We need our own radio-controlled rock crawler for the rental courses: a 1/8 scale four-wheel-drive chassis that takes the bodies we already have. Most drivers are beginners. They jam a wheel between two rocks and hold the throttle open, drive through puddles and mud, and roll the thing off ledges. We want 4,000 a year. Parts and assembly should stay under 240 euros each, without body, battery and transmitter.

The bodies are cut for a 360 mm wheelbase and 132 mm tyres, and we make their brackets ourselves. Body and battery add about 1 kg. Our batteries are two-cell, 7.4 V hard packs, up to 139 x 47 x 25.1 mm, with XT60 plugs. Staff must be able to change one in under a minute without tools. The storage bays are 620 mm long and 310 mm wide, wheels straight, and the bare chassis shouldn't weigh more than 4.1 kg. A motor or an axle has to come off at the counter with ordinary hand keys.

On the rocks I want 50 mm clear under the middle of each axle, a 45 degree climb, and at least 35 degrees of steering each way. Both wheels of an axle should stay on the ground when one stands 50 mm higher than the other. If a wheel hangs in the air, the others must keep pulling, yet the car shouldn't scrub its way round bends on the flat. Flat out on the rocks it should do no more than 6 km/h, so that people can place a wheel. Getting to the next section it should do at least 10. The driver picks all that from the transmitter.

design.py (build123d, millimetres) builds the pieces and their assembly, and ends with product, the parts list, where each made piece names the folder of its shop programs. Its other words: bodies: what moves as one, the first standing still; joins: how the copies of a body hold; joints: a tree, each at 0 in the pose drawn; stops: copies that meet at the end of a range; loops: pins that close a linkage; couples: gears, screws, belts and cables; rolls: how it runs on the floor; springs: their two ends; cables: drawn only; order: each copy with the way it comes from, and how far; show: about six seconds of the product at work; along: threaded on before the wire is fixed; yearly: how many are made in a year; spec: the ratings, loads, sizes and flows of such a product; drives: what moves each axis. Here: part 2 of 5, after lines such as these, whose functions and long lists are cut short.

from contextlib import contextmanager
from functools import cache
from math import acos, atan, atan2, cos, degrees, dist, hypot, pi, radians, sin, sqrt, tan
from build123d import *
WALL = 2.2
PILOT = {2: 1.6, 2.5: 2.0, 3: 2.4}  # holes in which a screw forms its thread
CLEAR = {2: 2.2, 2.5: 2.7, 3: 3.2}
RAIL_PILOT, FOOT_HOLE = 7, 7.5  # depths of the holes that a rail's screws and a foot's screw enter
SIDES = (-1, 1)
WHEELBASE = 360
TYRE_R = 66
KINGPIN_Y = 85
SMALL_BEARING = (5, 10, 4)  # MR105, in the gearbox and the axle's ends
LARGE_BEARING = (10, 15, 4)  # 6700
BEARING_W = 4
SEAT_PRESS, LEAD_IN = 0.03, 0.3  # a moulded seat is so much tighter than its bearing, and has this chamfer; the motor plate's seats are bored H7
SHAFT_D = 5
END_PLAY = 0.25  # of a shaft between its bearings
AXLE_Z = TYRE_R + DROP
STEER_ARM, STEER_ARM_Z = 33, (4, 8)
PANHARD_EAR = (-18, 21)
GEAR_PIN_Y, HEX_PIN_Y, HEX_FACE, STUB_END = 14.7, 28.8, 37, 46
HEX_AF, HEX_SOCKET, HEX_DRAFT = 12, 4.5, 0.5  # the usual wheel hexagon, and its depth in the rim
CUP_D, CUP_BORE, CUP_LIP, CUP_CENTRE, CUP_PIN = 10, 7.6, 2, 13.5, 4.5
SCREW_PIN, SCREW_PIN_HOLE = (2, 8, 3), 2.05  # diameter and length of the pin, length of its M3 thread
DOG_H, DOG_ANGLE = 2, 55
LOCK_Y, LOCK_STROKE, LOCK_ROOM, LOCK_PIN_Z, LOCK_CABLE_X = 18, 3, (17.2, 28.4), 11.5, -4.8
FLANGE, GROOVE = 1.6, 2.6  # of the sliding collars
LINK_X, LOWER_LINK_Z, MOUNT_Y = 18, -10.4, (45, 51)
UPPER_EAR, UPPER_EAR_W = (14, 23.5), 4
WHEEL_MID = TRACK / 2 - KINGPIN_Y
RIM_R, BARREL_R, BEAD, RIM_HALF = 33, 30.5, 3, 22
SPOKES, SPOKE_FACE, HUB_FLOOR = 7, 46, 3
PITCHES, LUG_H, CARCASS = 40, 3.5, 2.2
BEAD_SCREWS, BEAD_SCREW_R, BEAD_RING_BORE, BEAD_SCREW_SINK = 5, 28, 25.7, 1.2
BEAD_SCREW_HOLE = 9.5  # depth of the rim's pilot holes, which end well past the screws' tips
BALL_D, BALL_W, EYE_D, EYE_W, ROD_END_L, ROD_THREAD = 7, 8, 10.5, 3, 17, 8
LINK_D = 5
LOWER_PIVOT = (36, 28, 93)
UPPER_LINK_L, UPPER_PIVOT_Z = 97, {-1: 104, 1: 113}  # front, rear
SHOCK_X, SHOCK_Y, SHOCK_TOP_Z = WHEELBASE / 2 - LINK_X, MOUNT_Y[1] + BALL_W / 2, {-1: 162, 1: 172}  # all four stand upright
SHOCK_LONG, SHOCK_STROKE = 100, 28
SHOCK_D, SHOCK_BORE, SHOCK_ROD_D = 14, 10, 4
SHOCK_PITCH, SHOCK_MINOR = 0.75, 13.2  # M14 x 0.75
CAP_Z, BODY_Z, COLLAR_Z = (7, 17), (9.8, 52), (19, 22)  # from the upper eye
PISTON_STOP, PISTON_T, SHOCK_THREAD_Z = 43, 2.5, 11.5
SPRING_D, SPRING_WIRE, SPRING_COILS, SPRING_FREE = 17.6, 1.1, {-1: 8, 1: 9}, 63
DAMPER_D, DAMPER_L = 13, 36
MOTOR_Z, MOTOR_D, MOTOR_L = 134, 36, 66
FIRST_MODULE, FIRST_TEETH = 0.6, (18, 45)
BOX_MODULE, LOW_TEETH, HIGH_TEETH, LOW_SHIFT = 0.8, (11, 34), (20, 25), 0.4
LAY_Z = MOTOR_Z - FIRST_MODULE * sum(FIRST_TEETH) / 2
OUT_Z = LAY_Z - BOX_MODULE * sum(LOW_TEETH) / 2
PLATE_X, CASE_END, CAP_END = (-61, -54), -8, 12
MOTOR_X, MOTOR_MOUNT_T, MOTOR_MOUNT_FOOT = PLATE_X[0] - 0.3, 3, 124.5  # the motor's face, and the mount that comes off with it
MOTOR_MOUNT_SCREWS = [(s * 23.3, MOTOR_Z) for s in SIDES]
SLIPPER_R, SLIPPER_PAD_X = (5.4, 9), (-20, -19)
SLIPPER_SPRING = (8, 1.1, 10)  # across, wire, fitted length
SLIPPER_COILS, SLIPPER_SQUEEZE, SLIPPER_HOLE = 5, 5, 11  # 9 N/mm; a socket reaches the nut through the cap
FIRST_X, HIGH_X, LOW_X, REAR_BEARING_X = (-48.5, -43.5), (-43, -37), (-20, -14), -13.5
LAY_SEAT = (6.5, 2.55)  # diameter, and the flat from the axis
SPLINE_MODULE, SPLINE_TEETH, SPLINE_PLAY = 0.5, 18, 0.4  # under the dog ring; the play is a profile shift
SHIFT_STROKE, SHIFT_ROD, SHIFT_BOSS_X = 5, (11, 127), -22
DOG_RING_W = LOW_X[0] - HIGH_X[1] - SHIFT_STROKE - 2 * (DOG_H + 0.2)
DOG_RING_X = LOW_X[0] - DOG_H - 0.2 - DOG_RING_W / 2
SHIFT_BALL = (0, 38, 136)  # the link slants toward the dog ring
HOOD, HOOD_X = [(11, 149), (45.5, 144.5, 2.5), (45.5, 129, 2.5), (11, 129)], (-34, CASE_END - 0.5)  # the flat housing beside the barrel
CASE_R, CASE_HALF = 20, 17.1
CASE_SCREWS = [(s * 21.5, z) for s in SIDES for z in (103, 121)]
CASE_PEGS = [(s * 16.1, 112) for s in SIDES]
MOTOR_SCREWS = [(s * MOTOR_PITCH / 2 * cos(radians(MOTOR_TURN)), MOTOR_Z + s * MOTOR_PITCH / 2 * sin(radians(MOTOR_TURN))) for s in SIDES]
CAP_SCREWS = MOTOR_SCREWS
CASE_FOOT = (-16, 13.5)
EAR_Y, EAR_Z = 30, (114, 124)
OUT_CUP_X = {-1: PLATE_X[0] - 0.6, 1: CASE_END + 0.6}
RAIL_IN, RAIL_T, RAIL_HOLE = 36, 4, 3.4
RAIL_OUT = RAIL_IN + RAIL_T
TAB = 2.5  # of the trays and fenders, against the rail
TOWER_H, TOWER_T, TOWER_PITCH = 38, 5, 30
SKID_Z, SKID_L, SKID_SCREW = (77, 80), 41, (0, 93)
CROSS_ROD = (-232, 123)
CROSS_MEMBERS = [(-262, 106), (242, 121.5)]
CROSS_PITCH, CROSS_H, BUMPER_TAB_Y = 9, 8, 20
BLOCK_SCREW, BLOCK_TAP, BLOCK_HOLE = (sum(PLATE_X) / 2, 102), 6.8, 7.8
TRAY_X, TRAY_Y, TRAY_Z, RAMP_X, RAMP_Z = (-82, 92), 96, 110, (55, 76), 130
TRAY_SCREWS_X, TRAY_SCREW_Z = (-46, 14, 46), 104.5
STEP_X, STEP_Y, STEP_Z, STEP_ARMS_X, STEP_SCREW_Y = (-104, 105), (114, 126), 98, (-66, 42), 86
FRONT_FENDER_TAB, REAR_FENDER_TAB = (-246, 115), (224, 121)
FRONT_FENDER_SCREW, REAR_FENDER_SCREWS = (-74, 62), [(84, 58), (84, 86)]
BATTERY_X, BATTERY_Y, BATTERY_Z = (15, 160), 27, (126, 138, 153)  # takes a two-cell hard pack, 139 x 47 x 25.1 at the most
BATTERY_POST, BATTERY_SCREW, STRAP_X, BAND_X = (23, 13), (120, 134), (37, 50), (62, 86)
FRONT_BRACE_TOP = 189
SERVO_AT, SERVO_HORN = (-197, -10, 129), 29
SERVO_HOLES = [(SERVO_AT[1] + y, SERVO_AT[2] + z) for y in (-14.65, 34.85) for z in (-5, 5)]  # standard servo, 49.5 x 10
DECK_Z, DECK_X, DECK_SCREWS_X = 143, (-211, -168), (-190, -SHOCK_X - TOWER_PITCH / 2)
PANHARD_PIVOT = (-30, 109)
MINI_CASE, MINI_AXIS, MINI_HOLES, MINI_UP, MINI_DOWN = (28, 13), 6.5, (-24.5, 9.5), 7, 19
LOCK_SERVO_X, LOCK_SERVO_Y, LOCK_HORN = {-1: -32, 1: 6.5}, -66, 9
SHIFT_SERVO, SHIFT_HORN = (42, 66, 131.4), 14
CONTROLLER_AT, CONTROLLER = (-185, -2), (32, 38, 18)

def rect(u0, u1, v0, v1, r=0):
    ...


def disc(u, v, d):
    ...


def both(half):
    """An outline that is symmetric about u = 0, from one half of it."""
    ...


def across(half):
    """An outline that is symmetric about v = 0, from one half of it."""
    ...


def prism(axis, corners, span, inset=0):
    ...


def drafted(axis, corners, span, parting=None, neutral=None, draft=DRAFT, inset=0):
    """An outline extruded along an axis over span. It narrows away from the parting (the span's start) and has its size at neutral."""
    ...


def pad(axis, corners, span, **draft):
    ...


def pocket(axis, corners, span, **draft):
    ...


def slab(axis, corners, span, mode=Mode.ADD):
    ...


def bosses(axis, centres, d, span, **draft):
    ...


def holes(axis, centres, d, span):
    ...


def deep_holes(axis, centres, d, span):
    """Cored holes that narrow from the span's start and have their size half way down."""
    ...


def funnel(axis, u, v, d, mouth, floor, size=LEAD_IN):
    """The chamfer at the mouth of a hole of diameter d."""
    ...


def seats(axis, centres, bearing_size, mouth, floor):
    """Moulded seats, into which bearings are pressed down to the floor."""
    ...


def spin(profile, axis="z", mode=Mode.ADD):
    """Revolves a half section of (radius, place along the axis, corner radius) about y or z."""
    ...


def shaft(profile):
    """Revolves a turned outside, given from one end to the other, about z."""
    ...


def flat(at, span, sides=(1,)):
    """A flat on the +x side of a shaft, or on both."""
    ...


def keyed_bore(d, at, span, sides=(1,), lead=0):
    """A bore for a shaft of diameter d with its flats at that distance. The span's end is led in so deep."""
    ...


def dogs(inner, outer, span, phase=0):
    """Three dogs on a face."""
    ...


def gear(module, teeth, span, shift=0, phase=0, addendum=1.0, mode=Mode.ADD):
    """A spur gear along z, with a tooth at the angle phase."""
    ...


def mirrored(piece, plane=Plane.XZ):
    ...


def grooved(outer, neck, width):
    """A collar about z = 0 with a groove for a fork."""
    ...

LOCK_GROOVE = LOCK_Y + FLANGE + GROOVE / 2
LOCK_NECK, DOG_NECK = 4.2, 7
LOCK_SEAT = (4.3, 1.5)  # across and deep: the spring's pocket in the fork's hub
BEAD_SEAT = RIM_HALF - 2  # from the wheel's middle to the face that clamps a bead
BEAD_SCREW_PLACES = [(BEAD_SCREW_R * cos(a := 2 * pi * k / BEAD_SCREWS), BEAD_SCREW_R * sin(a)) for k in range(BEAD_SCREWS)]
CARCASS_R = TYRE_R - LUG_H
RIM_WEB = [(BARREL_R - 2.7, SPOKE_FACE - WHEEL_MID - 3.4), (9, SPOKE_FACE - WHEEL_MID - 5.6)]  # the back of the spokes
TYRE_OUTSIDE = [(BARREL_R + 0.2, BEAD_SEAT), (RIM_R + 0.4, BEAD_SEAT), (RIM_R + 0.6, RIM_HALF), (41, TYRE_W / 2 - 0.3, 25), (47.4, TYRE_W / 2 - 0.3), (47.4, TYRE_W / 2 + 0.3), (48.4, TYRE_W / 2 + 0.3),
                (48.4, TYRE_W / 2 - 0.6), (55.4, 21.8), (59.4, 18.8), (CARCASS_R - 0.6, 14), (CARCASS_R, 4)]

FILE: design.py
TYRE_INSIDE = [(RIM_R + 2.4, BEAD_SEAT - BEAD), (RIM_R + 2.6, RIM_HALF - 1.8), (41.5, 21.5), (48, 21.2), (54.6, 19.7), (57.6, 17.4), (CARCASS_R - 0.6 - CARCASS, 13.6), (CARCASS_R - CARCASS, 4)]


@cache
def make_tyre():
    pitch, top, root = 360 / PITCHES, TYRE_R - 0.1, [(CARCASS_R - 1.4, 14), (58.8, 18.2), (55, 21.1)]
    long_lug = [(49.2, 22.6), (49.6, 24.3), (57.4, 23.9), (62.4, 21), (top - 1, 16.6), (top - 0.2, 12), (CARCASS_R - 1, 12), *root]
    short_lug = [(52.6, 22), (53, 23.9), (57.4, 23.4), (62, 20.2), (top - 1, 16.2), (top - 0.4, 13), (CARCASS_R - 1, 13), *root]
    block = [(-3.9, -1.4), (-1.2, -3.3), (3.3, -2.6), (3.9, 1.4), (1.2, 3.3), (-3.3, 2.6)]
    with BuildPart() as tyre:
        spin(across([*TYRE_OUTSIDE[::-1], (BARREL_R + 0.2, BEAD_SEAT - BEAD), *TYRE_INSIDE]))
        lugs = []
        for s in SIDES:
            kinds = [prism("y", [(r, s * w) for r, w in lug], (-half, half)) for lug, half in ((long_lug, 3.2), (short_lug, 2.9))]
            kinds[0] -= prism("z", rect(52, 60, -0.7, 0.7), (s * 23, s * 26))
            lugs += [kinds[k % 2].rotate(Axis.Z, pitch * (k + (s + 1) / 4)) for k in range(PITCHES)]
        for row, shift in ((-7.6, 0.5), (0, 0), (7.6, 0.5)):
            one = prism("x", [(u, v + row) for u, v in block], (CARCASS_R - 1, top if row else TYRE_R))
            lugs += [one.rotate(Axis.Z, pitch * (k + shift)) for k in range(PITCHES)]
        add(lugs)
    return tyre.part


@cache
def make_tyre_insert():
    with BuildPart() as insert:
        spin(across([(RIM_R + 0.5, BEAD_SEAT - BEAD - 0.2), (RIM_R + 2.6, BEAD_SEAT - BEAD - 0.2), *((r, w - 0.05) for r, w in TYRE_INSIDE[2:])]) + [(RIM_R + 0.1, 0)])
    return insert.part


@cache
def make_rim():
    face, hub, back = SPOKE_FACE - WHEEL_MID, HEX_FACE - WHEEL_MID, BEAD - BEAD_SEAT
    with BuildPart() as rim:
        spin([(2.1, hub), (2.1, hub + HUB_FLOOR), (5.6, hub + HUB_FLOOR), (5.9, face - 0.5), (8.6, face - 0.5), (9.2, face - 2.5), (24, face - 0.6), (24.2, face + 0.4), (27, face + 0.4), (27.6, BEAD_SEAT - 1, 2),
              (31.3, RIM_HALF, 1), (RIM_R, RIM_HALF, 0.8), (RIM_R, BEAD_SEAT), (BARREL_R, BEAD_SEAT), (BARREL_R - 0.4, back), (BARREL_R - 2.2, back), *RIM_WEB, (8.8, hub - HEX_SOCKET), (7, hub - HEX_SOCKET), (7, hub)])
        slab("z", disc(0, 0, 15), (hub - HEX_SOCKET, hub))
        pocket("z", [((HEX_AF + 0.1) / sqrt(3) * cos(a := radians(30 + 60 * k)), (HEX_AF + 0.1) / sqrt(3) * sin(a)) for k in range(6)], (hub - HEX_SOCKET, hub), draft=HEX_DRAFT)
        add(funnel("z", 0, 0, HEX_AF, hub - HEX_SOCKET, hub, 0.7), mode=Mode.SUBTRACT)
        bosses("z", BEAD_SCREW_PLACES, 4.2, (face - 2, back), neutral=0)
        slot, window = drafted("z", rect(12.5, 23.4, -2.6, 2.6, 2.4), (face + 1, face - 7), draft=2), drafted("z", [(15.2, 0, 0.7), (23.4, -4.3, 0.9), (23.4, 4.3, 0.9)], (face + 1, face - 7), draft=2)
        add([cut.rotate(Axis.Z, 360 / SPOKES * (k + shift)) for k in range(SPOKES) for cut, shift in ((slot, 0), (window, 0.5))], mode=Mode.SUBTRACT)
        with Locations((0, 0, face - 0.5)):
            with PolarLocations(7.25, 6):
                Cylinder(0.9, 1.6)  # moulded wheel studs
        with Locations((0, 0, face + 0.4)):
            with PolarLocations(25.6, 2 * SPOKES):
                Cylinder(0.7, 1.2)  # moulded rivet heads
        deep_holes("z", BEAD_SCREW_PLACES, PILOT[2], (back, back + BEAD_SCREW_HOLE))
    return rim.part


@cache
def make_bead_spacer():
    end = BEAD_SEAT - BEAD + 0.6  # squeezes each bead by a fifth
    with BuildPart() as spacer:
        spin([(BARREL_R + 0.6, -end), (RIM_R - 0.2, -end), (RIM_R + 0.1, 0), (RIM_R - 0.2, end), (BARREL_R + 0.6, end), (BARREL_R + 0.2, 0)])
    return spacer.part


@cache
def make_bead_ring():
    """A lip between the screws centres it in the rim's barrel."""
    face, pilot = BEAD - BEAD_SEAT, BARREL_R - 2.35
    with BuildPart() as ring:
        spin([(BEAD_RING_BORE, -RIM_HALF), (RIM_R, -RIM_HALF, 0.8), (RIM_R, -BEAD_SEAT), (BARREL_R, -BEAD_SEAT), (BARREL_R - 0.4, face), (pilot, face), (pilot, face + 0.9), (pilot - 0.4, face + 1.3),
              (BEAD_RING_BORE + 0.25, face + 1.3)])
        holes("z", BEAD_SCREW_PLACES, 5.2, (face, 0))
        holes("z", BEAD_SCREW_PLACES, CLEAR[2], (-RIM_HALF, 0))
        recess = prism("z", rect(BEAD_SCREW_R - 6, BEAD_SCREW_R + 2.05, -2.05, 2.05, 2), (-RIM_HALF, BEAD_SCREW_SINK - RIM_HALF))
        add([recess.rotate(Axis.Z, 360 * k / BEAD_SCREWS) for k in range(BEAD_SCREWS)], mode=Mode.SUBTRACT)
    return ring.part


# ================================================================ gearbox

MOTOR_SHAFT, MOTOR_FLAT = (3.175, MOTOR_X + 16), 1.3  # the 550 motor's 1/8 inch shaft
MOTOR_TEETH_X, LAY_TEETH_X = (FIRST_X[0] - 0.3, FIRST_X[1] + 0.5), (LOW_X[0] - 0.5, LOW_X[1])
SLIPPER_HEAD, SLIPPER_NUT_X = (PLATE_X[1] - 1.5, MOTOR_TEETH_X[0]), CASE_END + SLIPPER_SPRING[2]
SLIPPER_END, SLIPPER_FLAT = SLIPPER_NUT_X + 7, (SLIPPER_PAD_X[0] - 2.5, SLIPPER_NUT_X - 2)
SLIPPER_KEY = 2.05  # the flat lies just above the nut's thread
SLIPPER_SHAFT = [(4.2, SLIPPER_HEAD[0]), (4.5, SLIPPER_HEAD[0] + 0.3), (4.5, SLIPPER_HEAD[1]), (SHAFT_D / 2, SLIPPER_HEAD[1]), (SHAFT_D / 2, SLIPPER_NUT_X - 2.8), (1.8, SLIPPER_NUT_X - 2.1), (1.8, SLIPPER_NUT_X - 1.4),
                 (2, SLIPPER_NUT_X - 1.2), (2, SLIPPER_END - 0.5), (1.5, SLIPPER_END)]
SLIPPER_BORE = (3.2, MOTOR_SHAFT[1] + 0.8)
PINION_SCREW_X = FIRST_X[0] - 2.8
KEY_BOSS_TOP = MOTOR_Z + CASE_R + 2.2  # a screw plugs the hole through which a key reaches that set screw
SPUR_HUB_END = PLATE_X[1] + 0.3
LAY_FRONT = PLATE_X[1] - BEARING_W
LAYSHAFT = [(2.2, LAY_FRONT), (SHAFT_D / 2, LAY_FRONT + 0.3), (SHAFT_D / 2, PLATE_X[1]), (LAY_SEAT[0] / 2, PLATE_X[1]), (LAY_SEAT[0] / 2, HIGH_X[1]), (3.6, HIGH_X[1]), (3.6, LOW_X[1]), (3.3, LOW_X[1]), (3.3, REAR_BEARING_X - END_PLAY),
            (SHAFT_D / 2, REAR_BEARING_X - END_PLAY), (SHAFT_D / 2, REAR_BEARING_X + BEARING_W - 0.3), (2.2, REAR_BEARING_X + BEARING_W)]
OUT_ENDS = (OUT_CUP_X[-1] - 8.3, OUT_CUP_X[1] + 8.3)
SPLINE_X, SPLINE_ROOT, SPLINE_TIP = (HIGH_X[1], LOW_X[0]), 3.6, SPLINE_MODULE * (SPLINE_TEETH / 2 + 1)
OUTPUT_SHAFT = [(2.1, OUT_ENDS[0]), (SHAFT_D / 2, OUT_ENDS[0] + 0.4), (SHAFT_D / 2, SPLINE_X[0]), (SPLINE_ROOT, SPLINE_X[0]), (SPLINE_ROOT, SPLINE_X[1]), (SHAFT_D / 2, SPLINE_X[1]), (SHAFT_D / 2, OUT_ENDS[1] - 0.4), (2.1, OUT_ENDS[1])]
DOG_R = (5.4, 8.2)

# The gearbox's shafts and gears are drawn along z, with +x upward; z is the vehicle's x.


@cache
def make_slipper_shaft():
    """It is fast on the motor's shaft, and carries the pinion, the lining, the pressure plate, the spring and the nut."""
    with BuildPart() as slipper:
        shaft(SLIPPER_SHAFT)
        flat(SLIPPER_KEY, SLIPPER_FLAT)
        d, floor = SLIPPER_BORE
        spin([(0, SLIPPER_HEAD[0]), (d / 2 + LEAD_IN, SLIPPER_HEAD[0]), (d / 2, SLIPPER_HEAD[0] + LEAD_IN), (d / 2, floor), (0, floor + 0.9)], mode=Mode.SUBTRACT)
        holes("x", [(0, PINION_SCREW_X)], 3, (0, 5))
    return slipper.part


@cache
def make_motor_pinion():
    """It is loose on the slipper shaft; the rim of its bell is clamped against the lining."""
    (inner, outer), face, start = SLIPPER_R, SLIPPER_PAD_X[0], MOTOR_TEETH_X[1]
    with BuildPart() as pinion:
        gear(FIRST_MODULE, FIRST_TEETH[0], MOTOR_TEETH_X)
        spin([(0, start), (6.2, start), (7.2, face - 2.6), (outer, face - 2), (outer, face), (inner + LEAD_IN, face), (inner, face - LEAD_IN), (inner, face - 2.2), (4.4, start + 1.6), (0, start + 1.6)])
        holes("z", [(0, 0)], SHAFT_D + 0.1, (MOTOR_TEETH_X[0], face))
    return pinion.part


@cache
def make_pressure_plate():
    """Keyed to the slipper shaft. Its nose centres the lining and the pinion's bell, and its hub runs in the case's rear bearing."""
    (inner, outer), (nose, face), r = SLIPPER_R, SLIPPER_PAD_X, LARGE_BEARING[0] / 2
    with BuildPart() as plate:
        shaft([(inner - 0.4, nose - 1.8), (inner - 0.1, nose - 1.5), (inner - 0.1, face), (outer, face), (outer, face + 2), (5.9, face + 2.4), (5.7, REAR_BEARING_X - 0.6), (r, REAR_BEARING_X - 0.6), (r, CASE_END - 0.3), (r - 0.3, CASE_END)])
        keyed_bore(SHAFT_D, SLIPPER_KEY, (nose - 1.8, CASE_END))
    return plate.part


@cache
def make_spur_gear():
    with BuildPart() as spur:
        gear(FIRST_MODULE, FIRST_TEETH[1], FIRST_X, phase=180 / FIRST_TEETH[1])
        spin([(5.6, FIRST_X[1]), (5.8, FIRST_X[1] - 2.5), (10, FIRST_X[1] - 2.5), (10.2, FIRST_X[1])], mode=Mode.SUBTRACT)
        pad("z", disc(0, 0, 11), (FIRST_X[0], SPUR_HUB_END))
        keyed_bore(*LAY_SEAT, (PLATE_X[1], FIRST_X[1]))
    return spur.part


@cache
def make_layshaft():
    with BuildPart() as lay:
        shaft(LAYSHAFT)
        gear(BOX_MODULE, LOW_TEETH[0], LAY_TEETH_X, LOW_SHIFT, phase=180, addendum=0.9)
        flat(LAY_SEAT[1], (PLATE_X[1], HIGH_X[1]))
    return lay.part


@cache
def make_high_pinion():
    with BuildPart() as pinion:
        gear(BOX_MODULE, HIGH_TEETH[0], HIGH_X, phase=180)
        slab("z", disc(0, 0, 10), (FIRST_X[1], HIGH_X[0]))
        keyed_bore(*LAY_SEAT, (FIRST_X[1], HIGH_X[1]))
    return pinion.part


@cache
def make_high_gear():
    face, end = HIGH_X[1] - 0.1, PLATE_X[1] + 0.1
    with BuildPart() as high:
        gear(BOX_MODULE, HIGH_TEETH[1], (HIGH_X[0], face), phase=180 / HIGH_TEETH[1])
        pad("z", disc(0, 0, 7.3), (HIGH_X[0], end))
        dogs(*DOG_R, (face, HIGH_X[1] + DOG_H), phase=60)
        holes("z", [(0, 0)], SHAFT_D + 0.1, (end, face))
    return high.part


@cache
def make_low_gear():
    face, end = LOW_X[0] + 0.1, REAR_BEARING_X - 0.1
    with BuildPart() as low:
        gear(BOX_MODULE, LOW_TEETH[1], (face, LOW_X[1]), -LOW_SHIFT, phase=180 / LOW_TEETH[1])
        spin([(5, LOW_X[1]), (5.3, LOW_X[1] - 3), (9.6, LOW_X[1] - 3), (9.9, LOW_X[1])], mode=Mode.SUBTRACT)
        slab("z", disc(0, 0, 6.6), (LOW_X[1], end))
        dogs(*DOG_R, (LOW_X[0] - DOG_H, face), phase=60)
        holes("z", [(0, 0)], SHAFT_D + 0.1, (face, end))
    return low.part


@cache
def make_output_shaft():
    with BuildPart() as output:
        shaft(OUTPUT_SHAFT)
        gear(SPLINE_MODULE, SPLINE_TEETH, SPLINE_X)
        holes("y", [(0, OUT_CUP_X[end] + end * CUP_PIN) for end in SIDES], SCREW_PIN_HOLE, (-3, 3))
    return output.part


@cache
def make_dog_ring():
    half = DOG_RING_W / 2
    with BuildPart() as ring:
        grooved(DOG_NECK + 2.3, DOG_NECK, DOG_RING_W)
        dogs(*DOG_R, (half, half + DOG_H))
        dogs(*DOG_R, (-half - DOG_H, -half))
        gear(SPLINE_MODULE, SPLINE_TEETH, (-half, half), SPLINE_PLAY, mode=Mode.SUBTRACT)
    return ring.part


@cache
def make_shift_fork():
    r, half, (y, z) = DOG_NECK + 0.15, GROOVE / 2 - 0.1, SHIFT_ROD
    with BuildPart() as fork:
        slab("x", [(-10.2, OUT_Z - 2, 1), (-10.2, OUT_Z + 10.5, 7), (6, OUT_Z + 11.8, 4), (6.5, z - 4), (y - 2.5, z + 1), (y + 2.9, z), (y + 2, OUT_Z + 8, 10), (10.2, OUT_Z - 2, 1), (r, OUT_Z - 2), (r, OUT_Z + r, r), (-r, OUT_Z + r, r), (-r, OUT_Z - 2)],
             (DOG_RING_X - half, DOG_RING_X + half))
        bosses("x", [SHIFT_ROD], 6.6, (DOG_RING_X - half, SHIFT_BOSS_X - 0.1))
        holes("x", [SHIFT_ROD], 3.03, (-40, 0))
    return fork.part


SHIFT_ARM_X = (CASE_END + SHIFT_STROKE + 0.1, CASE_END + SHIFT_STROKE + 6)


SHIFT_SEAT = SHIFT_BALL[2] - BALL_W / 2


def arm_casting():
    (y, z), seat = SHIFT_ROD, SHIFT_SEAT
    with BuildPart() as arm:
        pad("x", [(y - 3, z - 3, 2.8), (SHIFT_BALL[1] - 9, z - 2), (SHIFT_BALL[1] + 3.5, z - 0.5), (SHIFT_BALL[1] + 3.5, seat), (SHIFT_BALL[1] - 4, seat), (SHIFT_BALL[1] - 10, z + 1.5), (y + 5, z + 1.5), (y + 2.6, z + 5), (y - 3, z + 5, 0.5)], SHIFT_ARM_X, parting=SHIFT_BALL[0])
    return arm.part


@cache
def make_shift_arm():
    y, z = SHIFT_ROD
    with BuildPart() as arm:
        add(arm_casting())
        holes("x", [SHIFT_ROD], 3.1, (-10, 10))
        holes("z", [(SHIFT_BALL[0], y)], 3, (z, z + 6))
        holes("z", [SHIFT_BALL[:2]], 3, (z - 5, SHIFT_SEAT))
    return arm.part


def case_outline(r, half):
    """Round the motor's axis above, and straight down round the two shafts below."""
    waist = MOTOR_Z - sqrt(r**2 - half**2)
    return disc(0, MOTOR_Z, 2 * r), [(-half, waist + 2), (-half, OUT_Z - half, half), (half, OUT_Z - half, half), (half, waist + 2)]


PLATE_PILOT, PLATE_BORE, PEG_HOLE = 13.1, 8, 2.1
PLATE_SEAT = MOTOR_X + MOTOR_MOUNT_T


def mount_outline(foot, notch=()):
    """Round the motor's face, with an ear on each side."""
    r, ear = CASE_R + 0.5, MOTOR_MOUNT_SCREWS[1][0] + 3.2
    corner = r * tan(radians(37.5))
    half = [(corner, MOTOR_Z + r, r), (corner + (corner + 1.5) * cos(radians(75)), MOTOR_Z + r - (corner + 1.5) * sin(radians(75)), 1), (ear, MOTOR_Z + 3.4, 2.8), (ear, MOTOR_Z - 3.4, 2.8), (r, MOTOR_Z - 4, 1), (r - 2, foot, 1)]
    return [*half, *notch, *both(half)[len(half):]]


ROD_NOTCH = [(SHIFT_ROD[0] + 2, MOTOR_MOUNT_FOOT, 0.5), (SHIFT_ROD[0] + 2, SHIFT_ROD[1] + 2, 1.8), (SHIFT_ROD[0] - 2, SHIFT_ROD[1] + 2, 1.8), (SHIFT_ROD[0] - 2, MOTOR_MOUNT_FOOT, 0.5)]  # for the shift rod's end


@cache
def make_motor_mount():
    """With its two screws out and the slipper's set screw slack, it comes off forward with the motor. Drawn flat: x and y are the vehicle's y and z."""
    with BuildPart() as mount:
        slab("z", mount_outline(MOTOR_MOUNT_FOOT, ROD_NOTCH), (0, MOTOR_MOUNT_T))
        holes("z", [(0, MOTOR_Z)], PLATE_PILOT, (0, MOTOR_MOUNT_T))
        holes("z", MOTOR_SCREWS, CLEAR[3], (0, MOTOR_MOUNT_T))
        add([funnel("z", u, v, CLEAR[3], MOTOR_MOUNT_T, 0, 1.9) for u, v in MOTOR_SCREWS], mode=Mode.SUBTRACT)
        holes("z", MOTOR_MOUNT_SCREWS, CLEAR[2.5], (0, MOTOR_MOUNT_T))
    return mount.part


def plate_casting():
    front, back = PLATE_X
    with BuildPart() as plate:
        pad("x", mount_outline(EAR_Z[1] - 3), (back, PLATE_SEAT), draft=1.5)
        pad("x", [(-CASE_HALF, EAR_Z[0]), *case_outline(CASE_R, CASE_HALF)[1][1:3], (CASE_HALF, EAR_Z[0])], (back, front), draft=1.5)
        for angle in (-58, -36, 36, 58):  # notches in the rim
            add(drafted("x", rect(-2, 2, MOTOR_Z + CASE_R - 1, MOTOR_Z + CASE_R + 2), (PLATE_SEAT, back), draft=2).rotate(Axis((0, 0, MOTOR_Z), (1, 0, 0)), angle), mode=Mode.SUBTRACT)
        pad("x", both([(EAR_Y + 4.5, EAR_Z[1], 1), (EAR_Y + 4.5, EAR_Z[0], 1), (25, EAR_Z[0], 0.8), (25, 100, 2), (15, 93)]), (back, front), neutral=sum(PLATE_X) / 2, draft=1)
        for s in SIDES:
            pocket("x", rect(*sorted((s * 7.5, s * 13.5)), 102, 118, 2), (front, back - 2.5), draft=4)
        pocket("x", disc(0, 86, 7), (front, back - 2.5), draft=4)
        pocket("x", disc(0, MOTOR_Z, PLATE_PILOT - 0.6), (back, PLATE_SEAT), draft=3)
        for z in (LAY_Z, OUT_Z):
            pocket("x", disc(0, z, PLATE_BORE - 0.6), (back, front), neutral=back - BEARING_W, draft=4)
            add(funnel("x", 0, z, SMALL_BEARING[1] - 0.6, back, front, 0.3 + LEAD_IN), mode=Mode.SUBTRACT)
    return plate.part


@cache
def make_motor_plate():
    back = PLATE_X[1]
    with BuildPart() as plate:
        add(plate_casting())
        holes("x", [(0, MOTOR_Z)], PLATE_PILOT, PLATE_X)
        holes("x", [SHIFT_ROD], CLEAR[3], PLATE_X)
        holes("x", [(0, LAY_Z), (0, OUT_Z)], SMALL_BEARING[1], (back - BEARING_W, back))
        holes("x", [(0, LAY_Z), (0, OUT_Z)], PLATE_BORE, PLATE_X)
        holes("x", [*CASE_SCREWS, *MOTOR_MOUNT_SCREWS], 2.5, PLATE_X)
        holes("x", CASE_PEGS, PEG_HOLE, PLATE_X)
        holes("z", [(sum(PLATE_X) / 2, s * EAR_Y) for s in SIDES], CLEAR[3], (EAR_Z[0] - 1, EAR_Z[1] + 1))
    return plate.part


CASE_LUG = 6
CASE_FLOOR = REAR_BEARING_X + 0.2 + 2.3
FOOT_RECESS_TOP = SKID_Z[1] + 5.5


def foot_recess(s):
    return rect(PLATE_X[1] + 2, CASE_FOOT[0] - 4, s * CASE_FOOT[1] - 1.2, s * CASE_FOOT[1] + 1.2, 0.5)


@cache
def make_gear_case():
    mouth, step = PLATE_X[1], -15
    with BuildPart() as case:
        top, lower = case_outline(CASE_R, CASE_HALF)
        pad("x", top, (mouth, step))
        pad("x", disc(0, MOTOR_Z, 2 * CASE_R - 1.8), (step, CASE_END))
        pad("x", lower, (mouth, CASE_END))
        for s, (y, z) in zip((-1, -1, 1, 1), CASE_SCREWS):
            pad("x", [(s * 15.5, z - 3), (y + s * 3, z - 3, 2.9), (y + s * 3, z + 3, 2.9), (s * 15.5, z + 3)], (mouth, mouth + CASE_LUG))
        for s in SIDES:
            pad("x", rect(*sorted((s * (CASE_FOOT[1] - 3), s * (CASE_FOOT[1] + 3))), SKID_Z[1], 92), (mouth, CASE_FOOT[0] + 4), neutral=mouth + 8, draft=0.6)
            pocket("z", foot_recess(s), (SKID_Z[1] - 1, FOOT_RECESS_TOP), draft=1.5)
        hood = drafted("x", HOOD, HOOD_X) & prism("z", [(HOOD_X[0], 10), (HOOD_X[0] + 2, 50), (0, 50), (0, 10)], (120, 160))
        add(hood - drafted("x", HOOD, (HOOD_X[1], HOOD_X[0] + 3.6), inset=2.1))
        pad("x", rect(-3, 3, MOTOR_Z + CASE_R - 2, KEY_BOSS_TOP, 0.5), (mouth, PINION_SCREW_X + 3.5), neutral=PINION_SCREW_X)
        for shape in case_outline(CASE_R - 2, CASE_HALF - 1.9):
            pocket("x", shape, (mouth, CASE_FLOOR))
        bosses("x", [(0, LAY_Z), (0, OUT_Z)], 13.4, (CASE_FLOOR, REAR_BEARING_X))
        bosses("x", [SHIFT_ROD], 6.6, (CASE_FLOOR, SHIFT_BOSS_X))
        bosses("x", CAP_SCREWS, 6.4, (CASE_FLOOR, CASE_END - 8))
        bosses("x", [(0, MOTOR_Z)], 18.4, (CASE_FLOOR, REAR_BEARING_X))
        bosses("x", CASE_PEGS, 2, (mouth, mouth - 2.1))
        add([funnel("x", y, z, 1.1, mouth - 2.1, mouth - 3, 0.4) for y, z in CASE_PEGS])
        seats("x", [(0, LAY_Z), (0, OUT_Z)], SMALL_BEARING, REAR_BEARING_X, REAR_BEARING_X + BEARING_W)
        seats("x", [(0, MOTOR_Z)], LARGE_BEARING, REAR_BEARING_X, REAR_BEARING_X + BEARING_W)
        holes("x", [(0, MOTOR_Z)], 13.2, (REAR_BEARING_X, CASE_END))
        holes("z", [(PINION_SCREW_X, 0)], PILOT[3], (MOTOR_Z + CASE_R - 4, KEY_BOSS_TOP + 1))
        holes("x", [(0, LAY_Z)], 8, (REAR_BEARING_X, REAR_BEARING_X + BEARING_W + 0.4))
        holes("x", [(0, OUT_Z)], 8, (REAR_BEARING_X, CASE_END))
        holes("x", [SHIFT_ROD], 3.2, (SHIFT_BOSS_X, CASE_END))
        holes("x", CASE_SCREWS, CLEAR[2.5], (mouth, mouth + CASE_LUG))
        holes("x", CAP_SCREWS, PILOT[3], (CASE_END - 8, CASE_END))
        holes("z", [(CASE_FOOT[0], s * CASE_FOOT[1]) for s in SIDES], PILOT[3], (SKID_Z[1] - 1, SKID_Z[1] + FOOT_HOLE))
    return case.part


CAP_SEAT = CASE_END + 7.4


def cap_notch():
    y, z = SHIFT_ROD
    return drafted("x", rect(y - 2, 25, z - 4.5, z + 6.5), (CASE_END, SHIFT_ARM_X[1] + 1), draft=4)


@cache
def make_gear_cap():
    band = CASE_END + 7
    with BuildPart() as cap:
        pad("x", disc(0, MOTOR_Z, 38.6), (CASE_END, band))
        pad("x", disc(0, MOTOR_Z, 36), (band, CAP_END), draft=2)
        fillet(cap.edges().group_by(Axis.X)[-1], 2)
        add([prism("x", rect(-1.5, 1.5, MOTOR_Z + 18.2, MOTOR_Z + 21), (band - 3, band)).rotate(Axis((0, 0, MOTOR_Z), (1, 0, 0)), 36 * k) for k in range(10)], mode=Mode.SUBTRACT)
        pocket("x", disc(0, MOTOR_Z, 32.6), (CASE_END, CAP_END - 2), draft=2)
        bosses("x", CAP_SCREWS, 8.4, (CAP_END - 2, CASE_END), neutral=CAP_SEAT)
        add([drafted("x", disc(u, v, 6), (CAP_END, CAP_SEAT), neutral=CAP_SEAT) for u, v in CAP_SCREWS], mode=Mode.SUBTRACT)
        holes("x", CAP_SCREWS, CLEAR[3], (CASE_END, CAP_SEAT))
        holes("x", [(0, MOTOR_Z)], SLIPPER_HOLE, (CAP_END - 2, CAP_END))
        add(cap_notch(), mode=Mode.SUBTRACT)
    return cap.part

def block_casting():
    """Both holes are cored small, and are then drilled and tapped."""
    with BuildPart() as block:
        pad("y", rect(-5.5, 5.5, BLOCK_SCREW[1] - 3.6, EAR_Z[0], 1), (RAIL_IN, EAR_Y - 4), neutral=EAR_Y)
        holes("y", [(0, BLOCK_SCREW[1])], 2, (EAR_Y - 4, RAIL_IN))
        holes("z", [(0, EAR_Y)], 2, (EAR_Z[0] - BLOCK_HOLE, EAR_Z[0] + 1))
    return block.part


@cache
def make_motor_block():
    with BuildPart() as block:
        add(block_casting())
        holes("y", [(0, BLOCK_SCREW[1])], 3, (EAR_Y - 4, RAIL_IN))
        holes("z", [(0, EAR_Y)], 3, (EAR_Z[0] - BLOCK_TAP, EAR_Z[0] + 1))
        holes("z", [(0, EAR_Y)], 2.5, (EAR_Z[0] - BLOCK_HOLE, EAR_Z[0]))
    return block.part


# ================================================================ links and shocks

LOWER_ENDS = {(end, s): (Vector(end * LOWER_PIVOT[0], s * LOWER_PIVOT[1], LOWER_PIVOT[2]), Vector(end * SHOCK_X, s * (MOUNT_Y[0] - BALL_W / 2), AXLE_Z + LOWER_LINK_Z)) for end in SIDES for s in SIDES}


def upper_ends(end, s):
    ear = Vector(end * (WHEELBASE / 2 - UPPER_EAR[0]), s * (UPPER_EAR_W + BALL_W) / 2, AXLE_Z + UPPER_EAR[1])
    y, z = s * (RAIL_IN - BALL_W / 2), UPPER_PIVOT_Z[end]
    return Vector(ear.X - end * sqrt(UPPER_LINK_L**2 - (y - ear.Y) ** 2 - (z - ear.Z) ** 2), y, z), ear


FRONT_X = -WHEELBASE / 2
HORN_FACE = SERVO_AT[0] - 16.5
PANHARD_ENDS = Vector(SERVO_AT[0] - BALL_W / 2, *PANHARD_PIVOT), Vector(FRONT_X - 4.5 - BALL_W / 2, KINGPIN_Y + PANHARD_EAR[0], AXLE_Z + PANHARD_EAR[1])
TIE_ENDS = tuple(Vector(FRONT_X - STEER_ARM, s * KINGPIN_Y, AXLE_Z + STEER_ARM_Z[0] - BALL_W / 2) for s in SIDES)
DRAG_ENDS = Vector(HORN_FACE - BALL_W / 2, SERVO_AT[1], SERVO_AT[2] - SERVO_HORN), Vector(FRONT_X - STEER_ARM, KINGPIN_Y, AXLE_Z + STEER_ARM_Z[1] + BALL_W / 2)
SHIFT_ENDS = Vector(SHIFT_SERVO[0], SHIFT_SERVO[1] - SHIFT_HORN, SHIFT_BALL[2]), Vector(SHIFT_BALL)


def link_profile(bare):
    """A rod with an M4 thread at each end, and that length between its shoulders."""
    end = [(1.5, -ROD_THREAD), (2, 0.5 - ROD_THREAD), (2, -1.4), (1.5, -1.4), (1.5, 0), (LINK_D / 2, 0)]
    return [*end, *((r, bare - z) for r, z in reversed(end))]


LINK_LENGTHS = {"Lower link": dist(*LOWER_ENDS[1, 1]) - 2 * ROD_END_L, "Upper link": UPPER_LINK_L - 2 * ROD_END_L, "Panhard rod": dist(*PANHARD_ENDS) - 2 * ROD_END_L,
                "Tie rod": dist(*TIE_ENDS) - 2 * ROD_END_L, "Drag link": dist(*DRAG_ENDS) - 2 * ROD_END_L - DAMPER_L, "Shift link": dist(*SHIFT_ENDS) - 2 * ROD_END_L}


def threaded_rod(name):
    with BuildPart() as rod:
        shaft(link_profile(LINK_LENGTHS[name]))
    return rod.part


@cache
def make_lower_link():
    return threaded_rod("Lower link")


@cache
def make_upper_link():
    return threaded_rod("Upper link")


@cache
def make_panhard_rod():
    return threaded_rod("Panhard rod")


@cache
def make_tie_rod():
    return threaded_rod("Tie rod")


@cache
def make_drag_link():
    return threaded_rod("Drag link")


@cache
def make_shift_link():
    return threaded_rod("Shift link")


# The shock's pieces are drawn along z, from the upper eye toward the lower one, but the rod and the spring seat from the lower eye upward. It is three quarters full of silicone oil; the air above takes up the rod.
CAP_R, CAP_EYE, CAP_EYE_W, CAP_RACE = 8.2, 13, 4, 9.5
CAP_SEAL, CAP_GLAND, CAP_FLOOR = (10, 1), 12.2, BODY_Z[0] - 0.8  # the body's nose bottoms in the cap and squeezes the O-ring by a fifth
SHOCK_BODY = [(SHOCK_D / 2 - 0.5, BODY_Z[0]), (SHOCK_D / 2 - 0.5, SHOCK_THREAD_Z), (SHOCK_D / 2, SHOCK_THREAD_Z + 0.5), (SHOCK_D / 2, BODY_Z[1] - 1), (SHOCK_D / 2 - 1, BODY_Z[1])]
SEAL_Z = PISTON_STOP + 1.5
SEAL_D, SEAL_CORD = 6.5, 1.5
GUIDE_D, GUIDE_Z = 8, SEAL_Z + 2 * SEAL_CORD + 0.4
RING_WIRE, RING_Z, RING_GROOVE = 0.8, BODY_Z[1] - 1.4, 0.9  # snap ring DIN 7993 B8
ROD_SHOULDER = SHOCK_LONG - PISTON_STOP  # from the lower eye
SHOCK_ROD = [(1.5, ROD_END_L - ROD_THREAD), (SHOCK_ROD_D / 2, ROD_END_L - ROD_THREAD + 0.5), (SHOCK_ROD_D / 2, ROD_SHOULDER), (1.5, ROD_SHOULDER), (1.5, ROD_SHOULDER + 5.3), (1.1, ROD_SHOULDER + 5.7)]
SHOCK_COLLAR = [(9.5, COLLAR_Z[0]), (9.5, COLLAR_Z[1] - 0.3), (9.2, COLLAR_Z[1])]
SEAT_T = SHOCK_LONG - SHOCK_STROKE - BODY_Z[1] - ROD_END_L
SEAT_FLANGE = ROD_END_L + 1


@cache
def make_shock_cap():
    with BuildPart() as cap:
        with BuildSketch(Plane.XZ):
            with BuildLine():
                CenterArc((0, 0), CAP_EYE / 2, -90, 90)
                Polyline((CAP_EYE / 2, 0), (CAP_EYE / 2, CAP_Z[0]), (CAP_R - 0.8, CAP_Z[0]), (CAP_R, CAP_Z[0] + 0.8), (CAP_R, CAP_Z[1]), (0, CAP_Z[1]), (0, -CAP_EYE / 2))
            make_face()
        revolve(axis=Axis.Z)
        for s in SIDES:
            slab("z", rect(-9, 9, s * CAP_EYE_W / 2, s * 9), (-7, CAP_Z[0]), Mode.SUBTRACT)
        holes("z", [(0, 0)], SHOCK_D, (SHOCK_THREAD_Z - 0.3, CAP_Z[1]))
        holes("z", [(0, 0)], SHOCK_MINOR, (BODY_Z[0], CAP_Z[1]))
        holes("z", [(0, 0)], CAP_GLAND, (CAP_FLOOR, CAP_Z[1]))
        holes("y", [(0, 0)], CAP_RACE, (-5, 5))
    return cap.part


@cache
def make_shock_body():
    with BuildPart() as body:
        shaft(SHOCK_BODY)
        holes("z", [(0, 0)], SHOCK_BORE, (BODY_Z[0], PISTON_STOP))
        holes("z", [(0, 0)], SHOCK_ROD_D + 0.2, (PISTON_STOP, SEAL_Z))
        holes("z", [(0, 0)], SEAL_D, (SEAL_Z, BODY_Z[1]))
        holes("z", [(0, 0)], GUIDE_D, (GUIDE_Z, BODY_Z[1]))
        holes("z", [(0, 0)], GUIDE_D + RING_WIRE, (RING_Z - RING_GROOVE / 2, RING_Z + RING_GROOVE / 2))
    return body.part


@cache
def make_rod_guide():
    with BuildPart() as guide:
        shaft([(GUIDE_D / 2 - 0.05, GUIDE_Z), (GUIDE_D / 2 - 0.05, RING_Z - RING_GROOVE / 2), (3, RING_Z - RING_GROOVE / 2), (2.95, BODY_Z[1] - 0.3)])
        holes("z", [(0, 0)], SHOCK_ROD_D + 0.1, (GUIDE_Z, BODY_Z[1]))
    return guide.part


@cache
def make_spring_collar():
    with BuildPart() as collar:
        shaft(SHOCK_COLLAR)
        holes("z", [(0, 0)], SHOCK_D, COLLAR_Z)
    return collar.part


@cache
def make_shock_rod():
    with BuildPart() as rod:
        shaft(SHOCK_ROD)
    return rod.part


@cache
def make_piston():
    with BuildPart() as piston:
        Cylinder(SHOCK_BORE / 2 - 0.1, PISTON_T, align=(Align.CENTER, Align.CENTER, Align.MIN))
        holes("z", [(0, 0)], 3.1, (0, PISTON_T))
        holes("z", [(0, s * 3.5) for s in SIDES], 1.2, (0, PISTON_T))
    return piston.part


@cache
def make_spring_seat():
    with BuildPart() as seat:
        shaft([(9.2, ROD_END_L), (9.2, SEAT_FLANGE + 0.4), (7.5, SEAT_FLANGE + 0.4), (7.3, ROD_END_L + SEAT_T)])
        holes("z", [(0, 0)], SHOCK_ROD_D + 0.1, (ROD_END_L, ROD_END_L + SEAT_T))
    return seat.part


def spring_length(end):
    return SHOCK_TOP_Z[end] - AXLE_Z - COLLAR_Z[1] - SEAT_FLANGE - 0.4


def coil(outer, wire, length):
    with BuildPart() as spring:
        with BuildSketch():
            Circle(outer / 2)
            Circle(outer / 2 - wire, mode=Mode.SUBTRACT)
        extrude(amount=length)
    return spring.part


@cache
def make_front_spring():
    return coil(SPRING_D, SPRING_WIRE, spring_length(-1))


@cache
def make_rear_spring():
    return coil(SPRING_D, SPRING_WIRE, spring_length(1))


LOCK_SPRING = (4, 0.35, LOCK_ROOM[1] - LOCK_GROOVE - GROOVE / 2 + 0.1 + LOCK_SEAT[1])  # across, wire, fitted length
LOCK_COILS, LOCK_PRELOAD = 8, 4.7  # it pushes the collar into the carrier's dogs


@cache
def make_lock_spring():
    return coil(*LOCK_SPRING)


@cache
def make_slipper_spring():
    return coil(*SLIPPER_SPRING)


# ================================================================ frame

RAIL = [(-270, 101, 3), (-270, 111, 2), (-257, 111, 6), (-239, 130, 14), (-132, 130, 25), (-88, 110, 20), (50, 110, 20), (101, 142, 25), (190, 142, 20), (214, 128, 16), (251, 128, 3), (251, 115, 3), (210, 115, 20), (187, 128, 16), (106, 128, 20), (56, 97, 10), (42, 87, 6), (-42, 87, 6),
        (-54, 97, 10), (-90, 97, 25), (-135, 117, 20), (-233, 117, 10), (-249, 101, 8)]
TOWER_SCREWS = {end: [(end * SHOCK_X + s * TOWER_PITCH / 2, SHOCK_TOP_Z[end] - TOWER_H) for s in SIDES] for end in SIDES}
DECK_SCREWS = [(x, TOWER_SCREWS[-1][0][1]) for x in DECK_SCREWS_X]
CROSS_SCREWS = [(x + s * CROSS_PITCH / 2, z) for x, z in CROSS_MEMBERS for s in SIDES]
UPPER_PIVOTS = [(upper_ends(end, 1)[0].X, UPPER_PIVOT_Z[end]) for end in SIDES]
RAIL_CLEAR = [*CROSS_SCREWS, CROSS_ROD, *DECK_SCREWS, *UPPER_PIVOTS, BLOCK_SCREW, SKID_SCREW, BATTERY_SCREW, *((s * LOWER_PIVOT[0], LOWER_PIVOT[2]) for s in SIDES), (-214, 124)]
RAIL_TAPPED = [TOWER_SCREWS[-1][1], *TOWER_SCREWS[1], *((x, TRAY_SCREW_Z) for x in TRAY_SCREWS_X), FRONT_FENDER_TAB, REAR_FENDER_TAB]


@cache
def make_rail():
    with BuildPart() as rail:
        slab("z", RAIL, (0, RAIL_T))
        holes("z", RAIL_CLEAR, RAIL_HOLE, (0, RAIL_T))
        holes("z", RAIL_TAPPED, 3, (0, RAIL_T))
    return rail.part


CROSS_BAR = [(2.7, -RAIL_IN), (3, 0.3 - RAIL_IN), (3, RAIL_IN - 0.3), (2.7, RAIL_IN)]
CROSS_BAR_HOLE = 11


@cache
def make_cross_rod():
    with BuildPart() as rod:
        shaft(CROSS_BAR)
        for s in SIDES:
            holes("z", [(0, 0)], 3, (s * RAIL_IN, s * (RAIL_IN - CROSS_BAR_HOLE + 2)))
            holes("z", [(0, 0)], 2.5, (s * RAIL_IN, s * (RAIL_IN - CROSS_BAR_HOLE)))
    return rod.part


def between_rails(x, z):
    """Squares a moulding's ends off to the rails' inner faces."""
    slab("y", rect(*x, *z), (-RAIL_IN, RAIL_IN), Mode.INTERSECT)


@cache
def make_cross_member():
    half, h = CROSS_PITCH / 2 + 3.2, CROSS_H / 2
    with BuildPart() as member:
        pad("z", rect(-half, half, -RAIL_IN - 1, RAIL_IN + 1), (-h, h))
        between_rails((-20, 20), (-h, h))
        for y0, y1 in ((-BUMPER_TAB_Y + 4, -1), (1, BUMPER_TAB_Y - 4), (BUMPER_TAB_Y + 3.5, RAIL_IN - 8), (8 - RAIL_IN, -BUMPER_TAB_Y - 3.5)):
            pocket("z", rect(WALL - half, half - WALL, y0, y1, 1), (-h, h - WALL))
        for s in SIDES:
            pocket("z", rect(-1.6, 1.6, *sorted((s * (RAIL_IN - 8.5), s * (RAIL_IN - WALL))), 0.5), (-h, h - WALL))
            pocket("z", rect(*sorted((s * 3.2, s * (half - 1.8))), -BUMPER_TAB_Y - 4, BUMPER_TAB_Y + 4, 0.5), (-h, h - WALL))
            holes("y", [(t * CROSS_PITCH / 2, 0) for t in SIDES], PILOT[3], (s * RAIL_IN, s * (RAIL_IN - RAIL_PILOT)))
        holes("z", [(0, s * BUMPER_TAB_Y) for s in SIDES], PILOT[3], (-h, h))
    return member.part


@cache
def make_skid_plate():
    (low, floor), (x, y, z) = SKID_Z, LOWER_PIVOT
    wall, lug = y + BALL_W / 2, y - BALL_W / 2
    with BuildPart() as skid:
        pad("z", rect(-SKID_L, SKID_L, -RAIL_IN - 1, RAIL_IN + 1), (floor, low), draft=35)
        for s in SIDES:
            side = drafted("z", rect(-SKID_L - 0.3, SKID_L + 0.3, *sorted((s * wall, s * (RAIL_IN + 1)))), (floor, z + 6), neutral=z)
            add(side & prism("y", both([(SKID_L, floor), (x + 4.4, z + 4.4, 4.4)]), (-50, 50)))
            pad("z", rect(-3.5, 3.5, *sorted((s * (RAIL_IN - 7), s * wall + s)), 1), (floor, z + 4))
            for end in SIDES:
                post = drafted("z", rect(-50, 50, *sorted((s * lug, s * (lug - 5.5)))), (floor, z + 6), neutral=z)
                add(post & prism("y", [(end * (x - 5), floor), (end * (x + 4.6), floor), (end * (x + 3.8), z + 3.8, 3.7), (end * (x - 3.8), z + 3.8, 3.7)], (-50, 50)))
        between_rails((-50, 50), (low, z + 10))
        posts = [(BATTERY_POST[0], s * BATTERY_POST[1]) for s in SIDES]
        bosses("z", posts, 9.6, (floor, BATTERY_Z[0]))
        for centre in posts:
            pocket("z", disc(*centre, 5.6), (low, BATTERY_Z[0] - 9))
        holes("z", posts, PILOT[3], (BATTERY_Z[0] - 9, BATTERY_Z[0]))
        holes("z", [(CASE_FOOT[0], s * CASE_FOOT[1]) for s in SIDES], CLEAR[3], SKID_Z)
        for s in SIDES:
            add(Solid.make_cone(3.4, CLEAR[3] / 2, 1.8, Plane((CASE_FOOT[0], s * CASE_FOOT[1], low))), mode=Mode.SUBTRACT)
            holes("y", [(end * x, z) for end in SIDES], CLEAR[3], (s * (wall - 1), s * RAIL_IN))
            holes("y", [(end * x, z) for end in SIDES], PILOT[3], (s * (lug - 6), s * (lug + 1)))
            holes("y", [SKID_SCREW], PILOT[3], (s * (RAIL_IN - RAIL_PILOT), s * RAIL_IN))
            pocket("z", rect(-1.6, 1.6, *sorted((s * (RAIL_IN - 5), s * (RAIL_IN - 2))), 0.4), (low, z - 4))
    return skid.part


TOWER_TOP = SHOCK_Y - BALL_W / 2 - RAIL_OUT


@cache
def make_shock_tower():
    foot, base = TOWER_PITCH / 2, -TOWER_H
    with BuildPart() as tower:
        pad("z", both([(foot - 4.2, base - 4.5, 1), (foot + 5.6, base - 4.5, 3), (5, 5, 4.5)]) + [(4.2 - foot, base + 3, 3), (-2.2, -9, 1.5), (2.2, -9, 1.5), (foot - 4.2, base + 3, 3)], (0, TOWER_T))
        bosses("z", [(0, 0)], 7.6, (TOWER_T, TOWER_TOP))
        for s in SIDES:
            pocket("z", [(s * (foot - 2.4), base + 6), (s * (foot - 0.2), base + 6), (s * 6.6, -9), (s * 5, -9)], (TOWER_T, WALL))
        holes("z", [(0, 0), (-foot, base), (foot, base)], CLEAR[3], (0, TOWER_TOP))
    return tower.part


def brace(section, recess):
    """A bar between two shock towers, drawn about the line of the shock screws. The recesses leave an I section."""
    with BuildPart() as bar:
        pad("x", both(section), (-6, 6), parting=0)
        slab("y", rect(-7, 7, -10, 40), (-RAIL_OUT, RAIL_OUT), Mode.INTERSECT)
        for s in SIDES:
            for shape in recess:
                pocket("x", shape, (s * 6, s * 1.2))
            holes("y", [(0, 0)], PILOT[3], (s * RAIL_OUT, s * (RAIL_OUT - RAIL_PILOT)))
    return bar.part


BRACE_RECESS, BRACE_HOLES = rect(-3.2, 3.2, 7, 22, 1), [(0, 11), (0, 18)]
BRACE_DIMPLES, BRACE_DIMPLE = [(0, s * 29) for s in SIDES], (2, FRONT_BRACE_TOP - SHOCK_TOP_Z[-1] - 2)  # in its top: places; diameter and floor


def brace_recess(s):
    return drafted("y", BRACE_RECESS, (s * 37, s * 32.6))


@cache
def make_front_brace():
    top = FRONT_BRACE_TOP - SHOCK_TOP_Z[-1]
    section = [(22, top + 1, 10), (34, top - 0.5, 3), (35.5, 3.2, 1), (RAIL_OUT + 1, 3.2), (RAIL_OUT + 1, -3.2), (30.5, -3.2, 2), (29.5, top - 5.5, 3), (20, top - 3.5, 10)]
    with BuildPart() as bar:
        add(brace(section, []))
        add([brace_recess(s) for s in SIDES], mode=Mode.SUBTRACT)
        for s in SIDES:
            holes("y", BRACE_HOLES, PILOT[3], (s * 28, s * 34))
        holes("z", BRACE_DIMPLES, BRACE_DIMPLE[0], (BRACE_DIMPLE[1], top + 2))
    return bar.part


@cache
def make_rear_brace():
    return brace([(24, 5, 10), (32, 3.2, 10), (RAIL_OUT + 1, 3.2), (RAIL_OUT + 1, -3.2), (30, -3.2, 4), (22, -2, 10)], [both([(22, 3.2), (31, 1.4, 0.5), (31, -1.4, 0.5), (22, -0.2)])])


SWITCH_Y = (-23, -1)
SWITCH_TAB = rect(*SWITCH_Y, DECK_Z - 1, DECK_Z + 4.5)  # the power switch is taped to it


@cache
def make_servo_deck():
    face, (front, back), low = SERVO_AT[0], DECK_X, 118
    with BuildPart() as deck:
        pad("x", rect(-RAIL_IN - 1, RAIL_IN + 1, low, DECK_Z), (face, back), neutral=CONTROLLER_AT[0])
        pad("x", [(-RAIL_IN + 2, DECK_Z - 2.6), (19, DECK_Z - 2.6), (19, DECK_Z + 0.16), (-RAIL_IN + 2, DECK_Z + 0.16)], (face, front))
        pad("x", [(PANHARD_PIVOT[0] - 4.5, low + 2), (PANHARD_PIVOT[0] - 4, PANHARD_PIVOT[1] - 4, 3.9), (PANHARD_PIVOT[0] + 4, PANHARD_PIVOT[1] - 4, 3.9), (PANHARD_PIVOT[0] + 7, low + 2)], (face, face + 6))
        pad("x", rect(*SWITCH_Y, DECK_Z - 1, DECK_Z + 0.3), (front + 2, face))
        pad("x", SWITCH_TAB, (front + 2, front))
        between_rails((-220, -160), (100, 150))
        z = DECK_SCREWS[0][1]
        inside = both([(RAIL_IN - 2.6, DECK_Z - 2.6, 1), (RAIL_IN - 2.6, z + 3, 0.5), (RAIL_IN - 6, z + 3, 0.5), (RAIL_IN - 6, z - 3, 0.5), (RAIL_IN - 2.6, z - 3, 0.5), (RAIL_IN - 2.6, low - 1)])
        pocket("x", inside, (back, face + 3), neutral=CONTROLLER_AT[0])
        bosses("x", SERVO_HOLES, 6, (face + 3, face + 8))
        slab("x", rect(SERVO_AT[1] - 10.4, SERVO_AT[1] + 30.6, low - 1, SERVO_AT[2] + 10.3), (face, face + 3), Mode.SUBTRACT)
        holes("x", [*SERVO_HOLES, PANHARD_PIVOT], PILOT[3], (face, face + 8))
        for s in SIDES:
            holes("y", DECK_SCREWS, PILOT[3], (s * RAIL_IN, s * (RAIL_IN - RAIL_PILOT)))
    return deck.part


# ---- side trays and step bars, drawn for the right side

TRAY_TOP = TRAY_Z + WALL
TRAY_UNDERSIDE = [(TRAY_X[0] - 40, TRAY_Z), (RAMP_X[0] + 1, TRAY_Z, 8), (RAMP_X[1] + 1, RAMP_Z - WALL, 3), (TRAY_X[1] + 40, RAMP_Z - WALL)]
MOUNT_FEET, MOUNT_HOLE = (MINI_HOLES[0] - 5, MINI_HOLES[1] + 5), 8.5
MOUNT_SCREWS = {end: [(LOCK_SERVO_X[end] - end * x, LOCK_SERVO_Y + 3) for x in MOUNT_FEET] for end in SIDES}
RADIO_SCREWS = [(-30, 66), (2, 84)]  # clear of the tray's ribs
SPARE_HOLE = (46, -63)
SHIFT_POSTS = [(SHIFT_SERVO[0] + x, SHIFT_SERVO[1]) for x in MINI_HOLES]


def under_tray(grow=0):
    """All that lies below a side tray's floor, or below that floor raised by grow."""
    return prism("y", [*TRAY_UNDERSIDE, (TRAY_X[1] + 40, 60), (TRAY_X[0] - 40, 60)], (-150, 150), -grow)


@cache
def side_tray():
    with BuildPart() as tray:
        add(under_tray(WALL) - under_tray())
        slab("z", [(TRAY_X[0], RAIL_OUT), (TRAY_X[0], TRAY_Y, 6), (RAMP_X[0], TRAY_Y), (TRAY_X[1], TRAY_Y - 2, 3), (TRAY_X[1], RAIL_OUT)], (100, 140), Mode.INTERSECT)
        for x in TRAY_SCREWS_X:
            pad("z", rect(x - 5, x + 5, RAIL_OUT, RAIL_OUT + TAB), (TRAY_Z, TRAY_SCREW_Z - 4), neutral=TRAY_Z - 4)
            for s in SIDES:
                gusset = drafted("z", rect(x + s * 3.5, x + s * 5.3, RAIL_OUT + 0.5, 80), (TRAY_Z, TRAY_SCREW_Z - 4))
                add(gusset & prism("x", [(RAIL_OUT, TRAY_Z), (76, TRAY_Z), (76, TRAY_Z - 1.6), (RAIL_OUT + TAB, TRAY_SCREW_Z - 3.5), (RAIL_OUT, TRAY_SCREW_Z - 3.5)], TRAY_X))
        for y in (54, 76):
            pad("z", rect(-56, RAMP_X[0] - 6, y - 0.8, y + 0.8), (TRAY_Z, TRAY_Z - 2))
        bosses("z", REAR_FENDER_SCREWS, 6.4, (RAMP_Z - WALL, RAMP_Z - 8.3))
        holes("z", REAR_FENDER_SCREWS, PILOT[3], (RAMP_Z - 8.3, RAMP_Z))
        holes("z", [FRONT_FENDER_SCREW], CLEAR[3], (TRAY_Z, TRAY_TOP))
        for x in STEP_ARMS_X:
            slab("z", rect(x - 1.6, x + 1.6, STEP_SCREW_Y - 8, STEP_SCREW_Y + 2, 1.6), (TRAY_Z, TRAY_TOP), Mode.SUBTRACT)
        holes("y", [(x, TRAY_SCREW_Z) for x in TRAY_SCREWS_X], CLEAR[3], (RAIL_OUT - 1, RAIL_OUT + 3))
    return tray.part


@cache
def make_right_tray():
    with BuildPart() as tray:
        add(side_tray())
        bosses("z", SHIFT_POSTS, 5.4, (TRAY_TOP, SHIFT_SERVO[2]))
        holes("z", SHIFT_POSTS, PILOT[2], (SHIFT_SERVO[2] - 7, SHIFT_SERVO[2]))
        holes("z", RADIO_SCREWS, CLEAR[3], (TRAY_Z - 3, TRAY_TOP))
    return tray.part


@cache
def make_left_tray():
    with BuildPart() as tray:
        add(mirrored(side_tray()))
        holes("z", [*MOUNT_SCREWS[-1], *MOUNT_SCREWS[1], SPARE_HOLE], CLEAR[3], (TRAY_Z - 3, TRAY_TOP))
    return tray.part


STEP_UNDERSIDE = [(60, TRAY_Z - 6), (TRAY_Y - 4, TRAY_Z - 6), (STEP_Y[0] - 1, STEP_Z - 5), (160, STEP_Z - 5)]


@cache
def make_right_step():
    (front, back), (inner, outer), low = STEP_X, STEP_Y, STEP_Z - 5
    with BuildPart() as step:
        pad("z", rect(front, back, inner, outer, 1.5), (low, STEP_Z), draft=8)
        side = prism("x", [(STEP_SCREW_Y - 7, TRAY_Z - 6), *STEP_UNDERSIDE[1:3], (inner + 3, low), (inner + 3, STEP_Z), (inner, STEP_Z), (TRAY_Y - 3, TRAY_Z), (STEP_SCREW_Y - 6.8, TRAY_Z)], (-200, 200))
        for x in STEP_ARMS_X:
            add(side & drafted("z", rect(x - 4.5, x + 4.5, 60, 140), (low, TRAY_Z + 1)))
        for x0, x1 in ((front + 4, -14), (-8, back - 6)):
            pocket("z", rect(x0, x1, inner + 2.6, outer - 2.6, 1), (STEP_Z, STEP_Z - 2), draft=20)
        holes("z", [(x, STEP_SCREW_Y) for x in STEP_ARMS_X], PILOT[3], (TRAY_Z - 6, TRAY_Z))
    return step.part


@cache
def make_left_step():
    return mirrored(make_right_step())
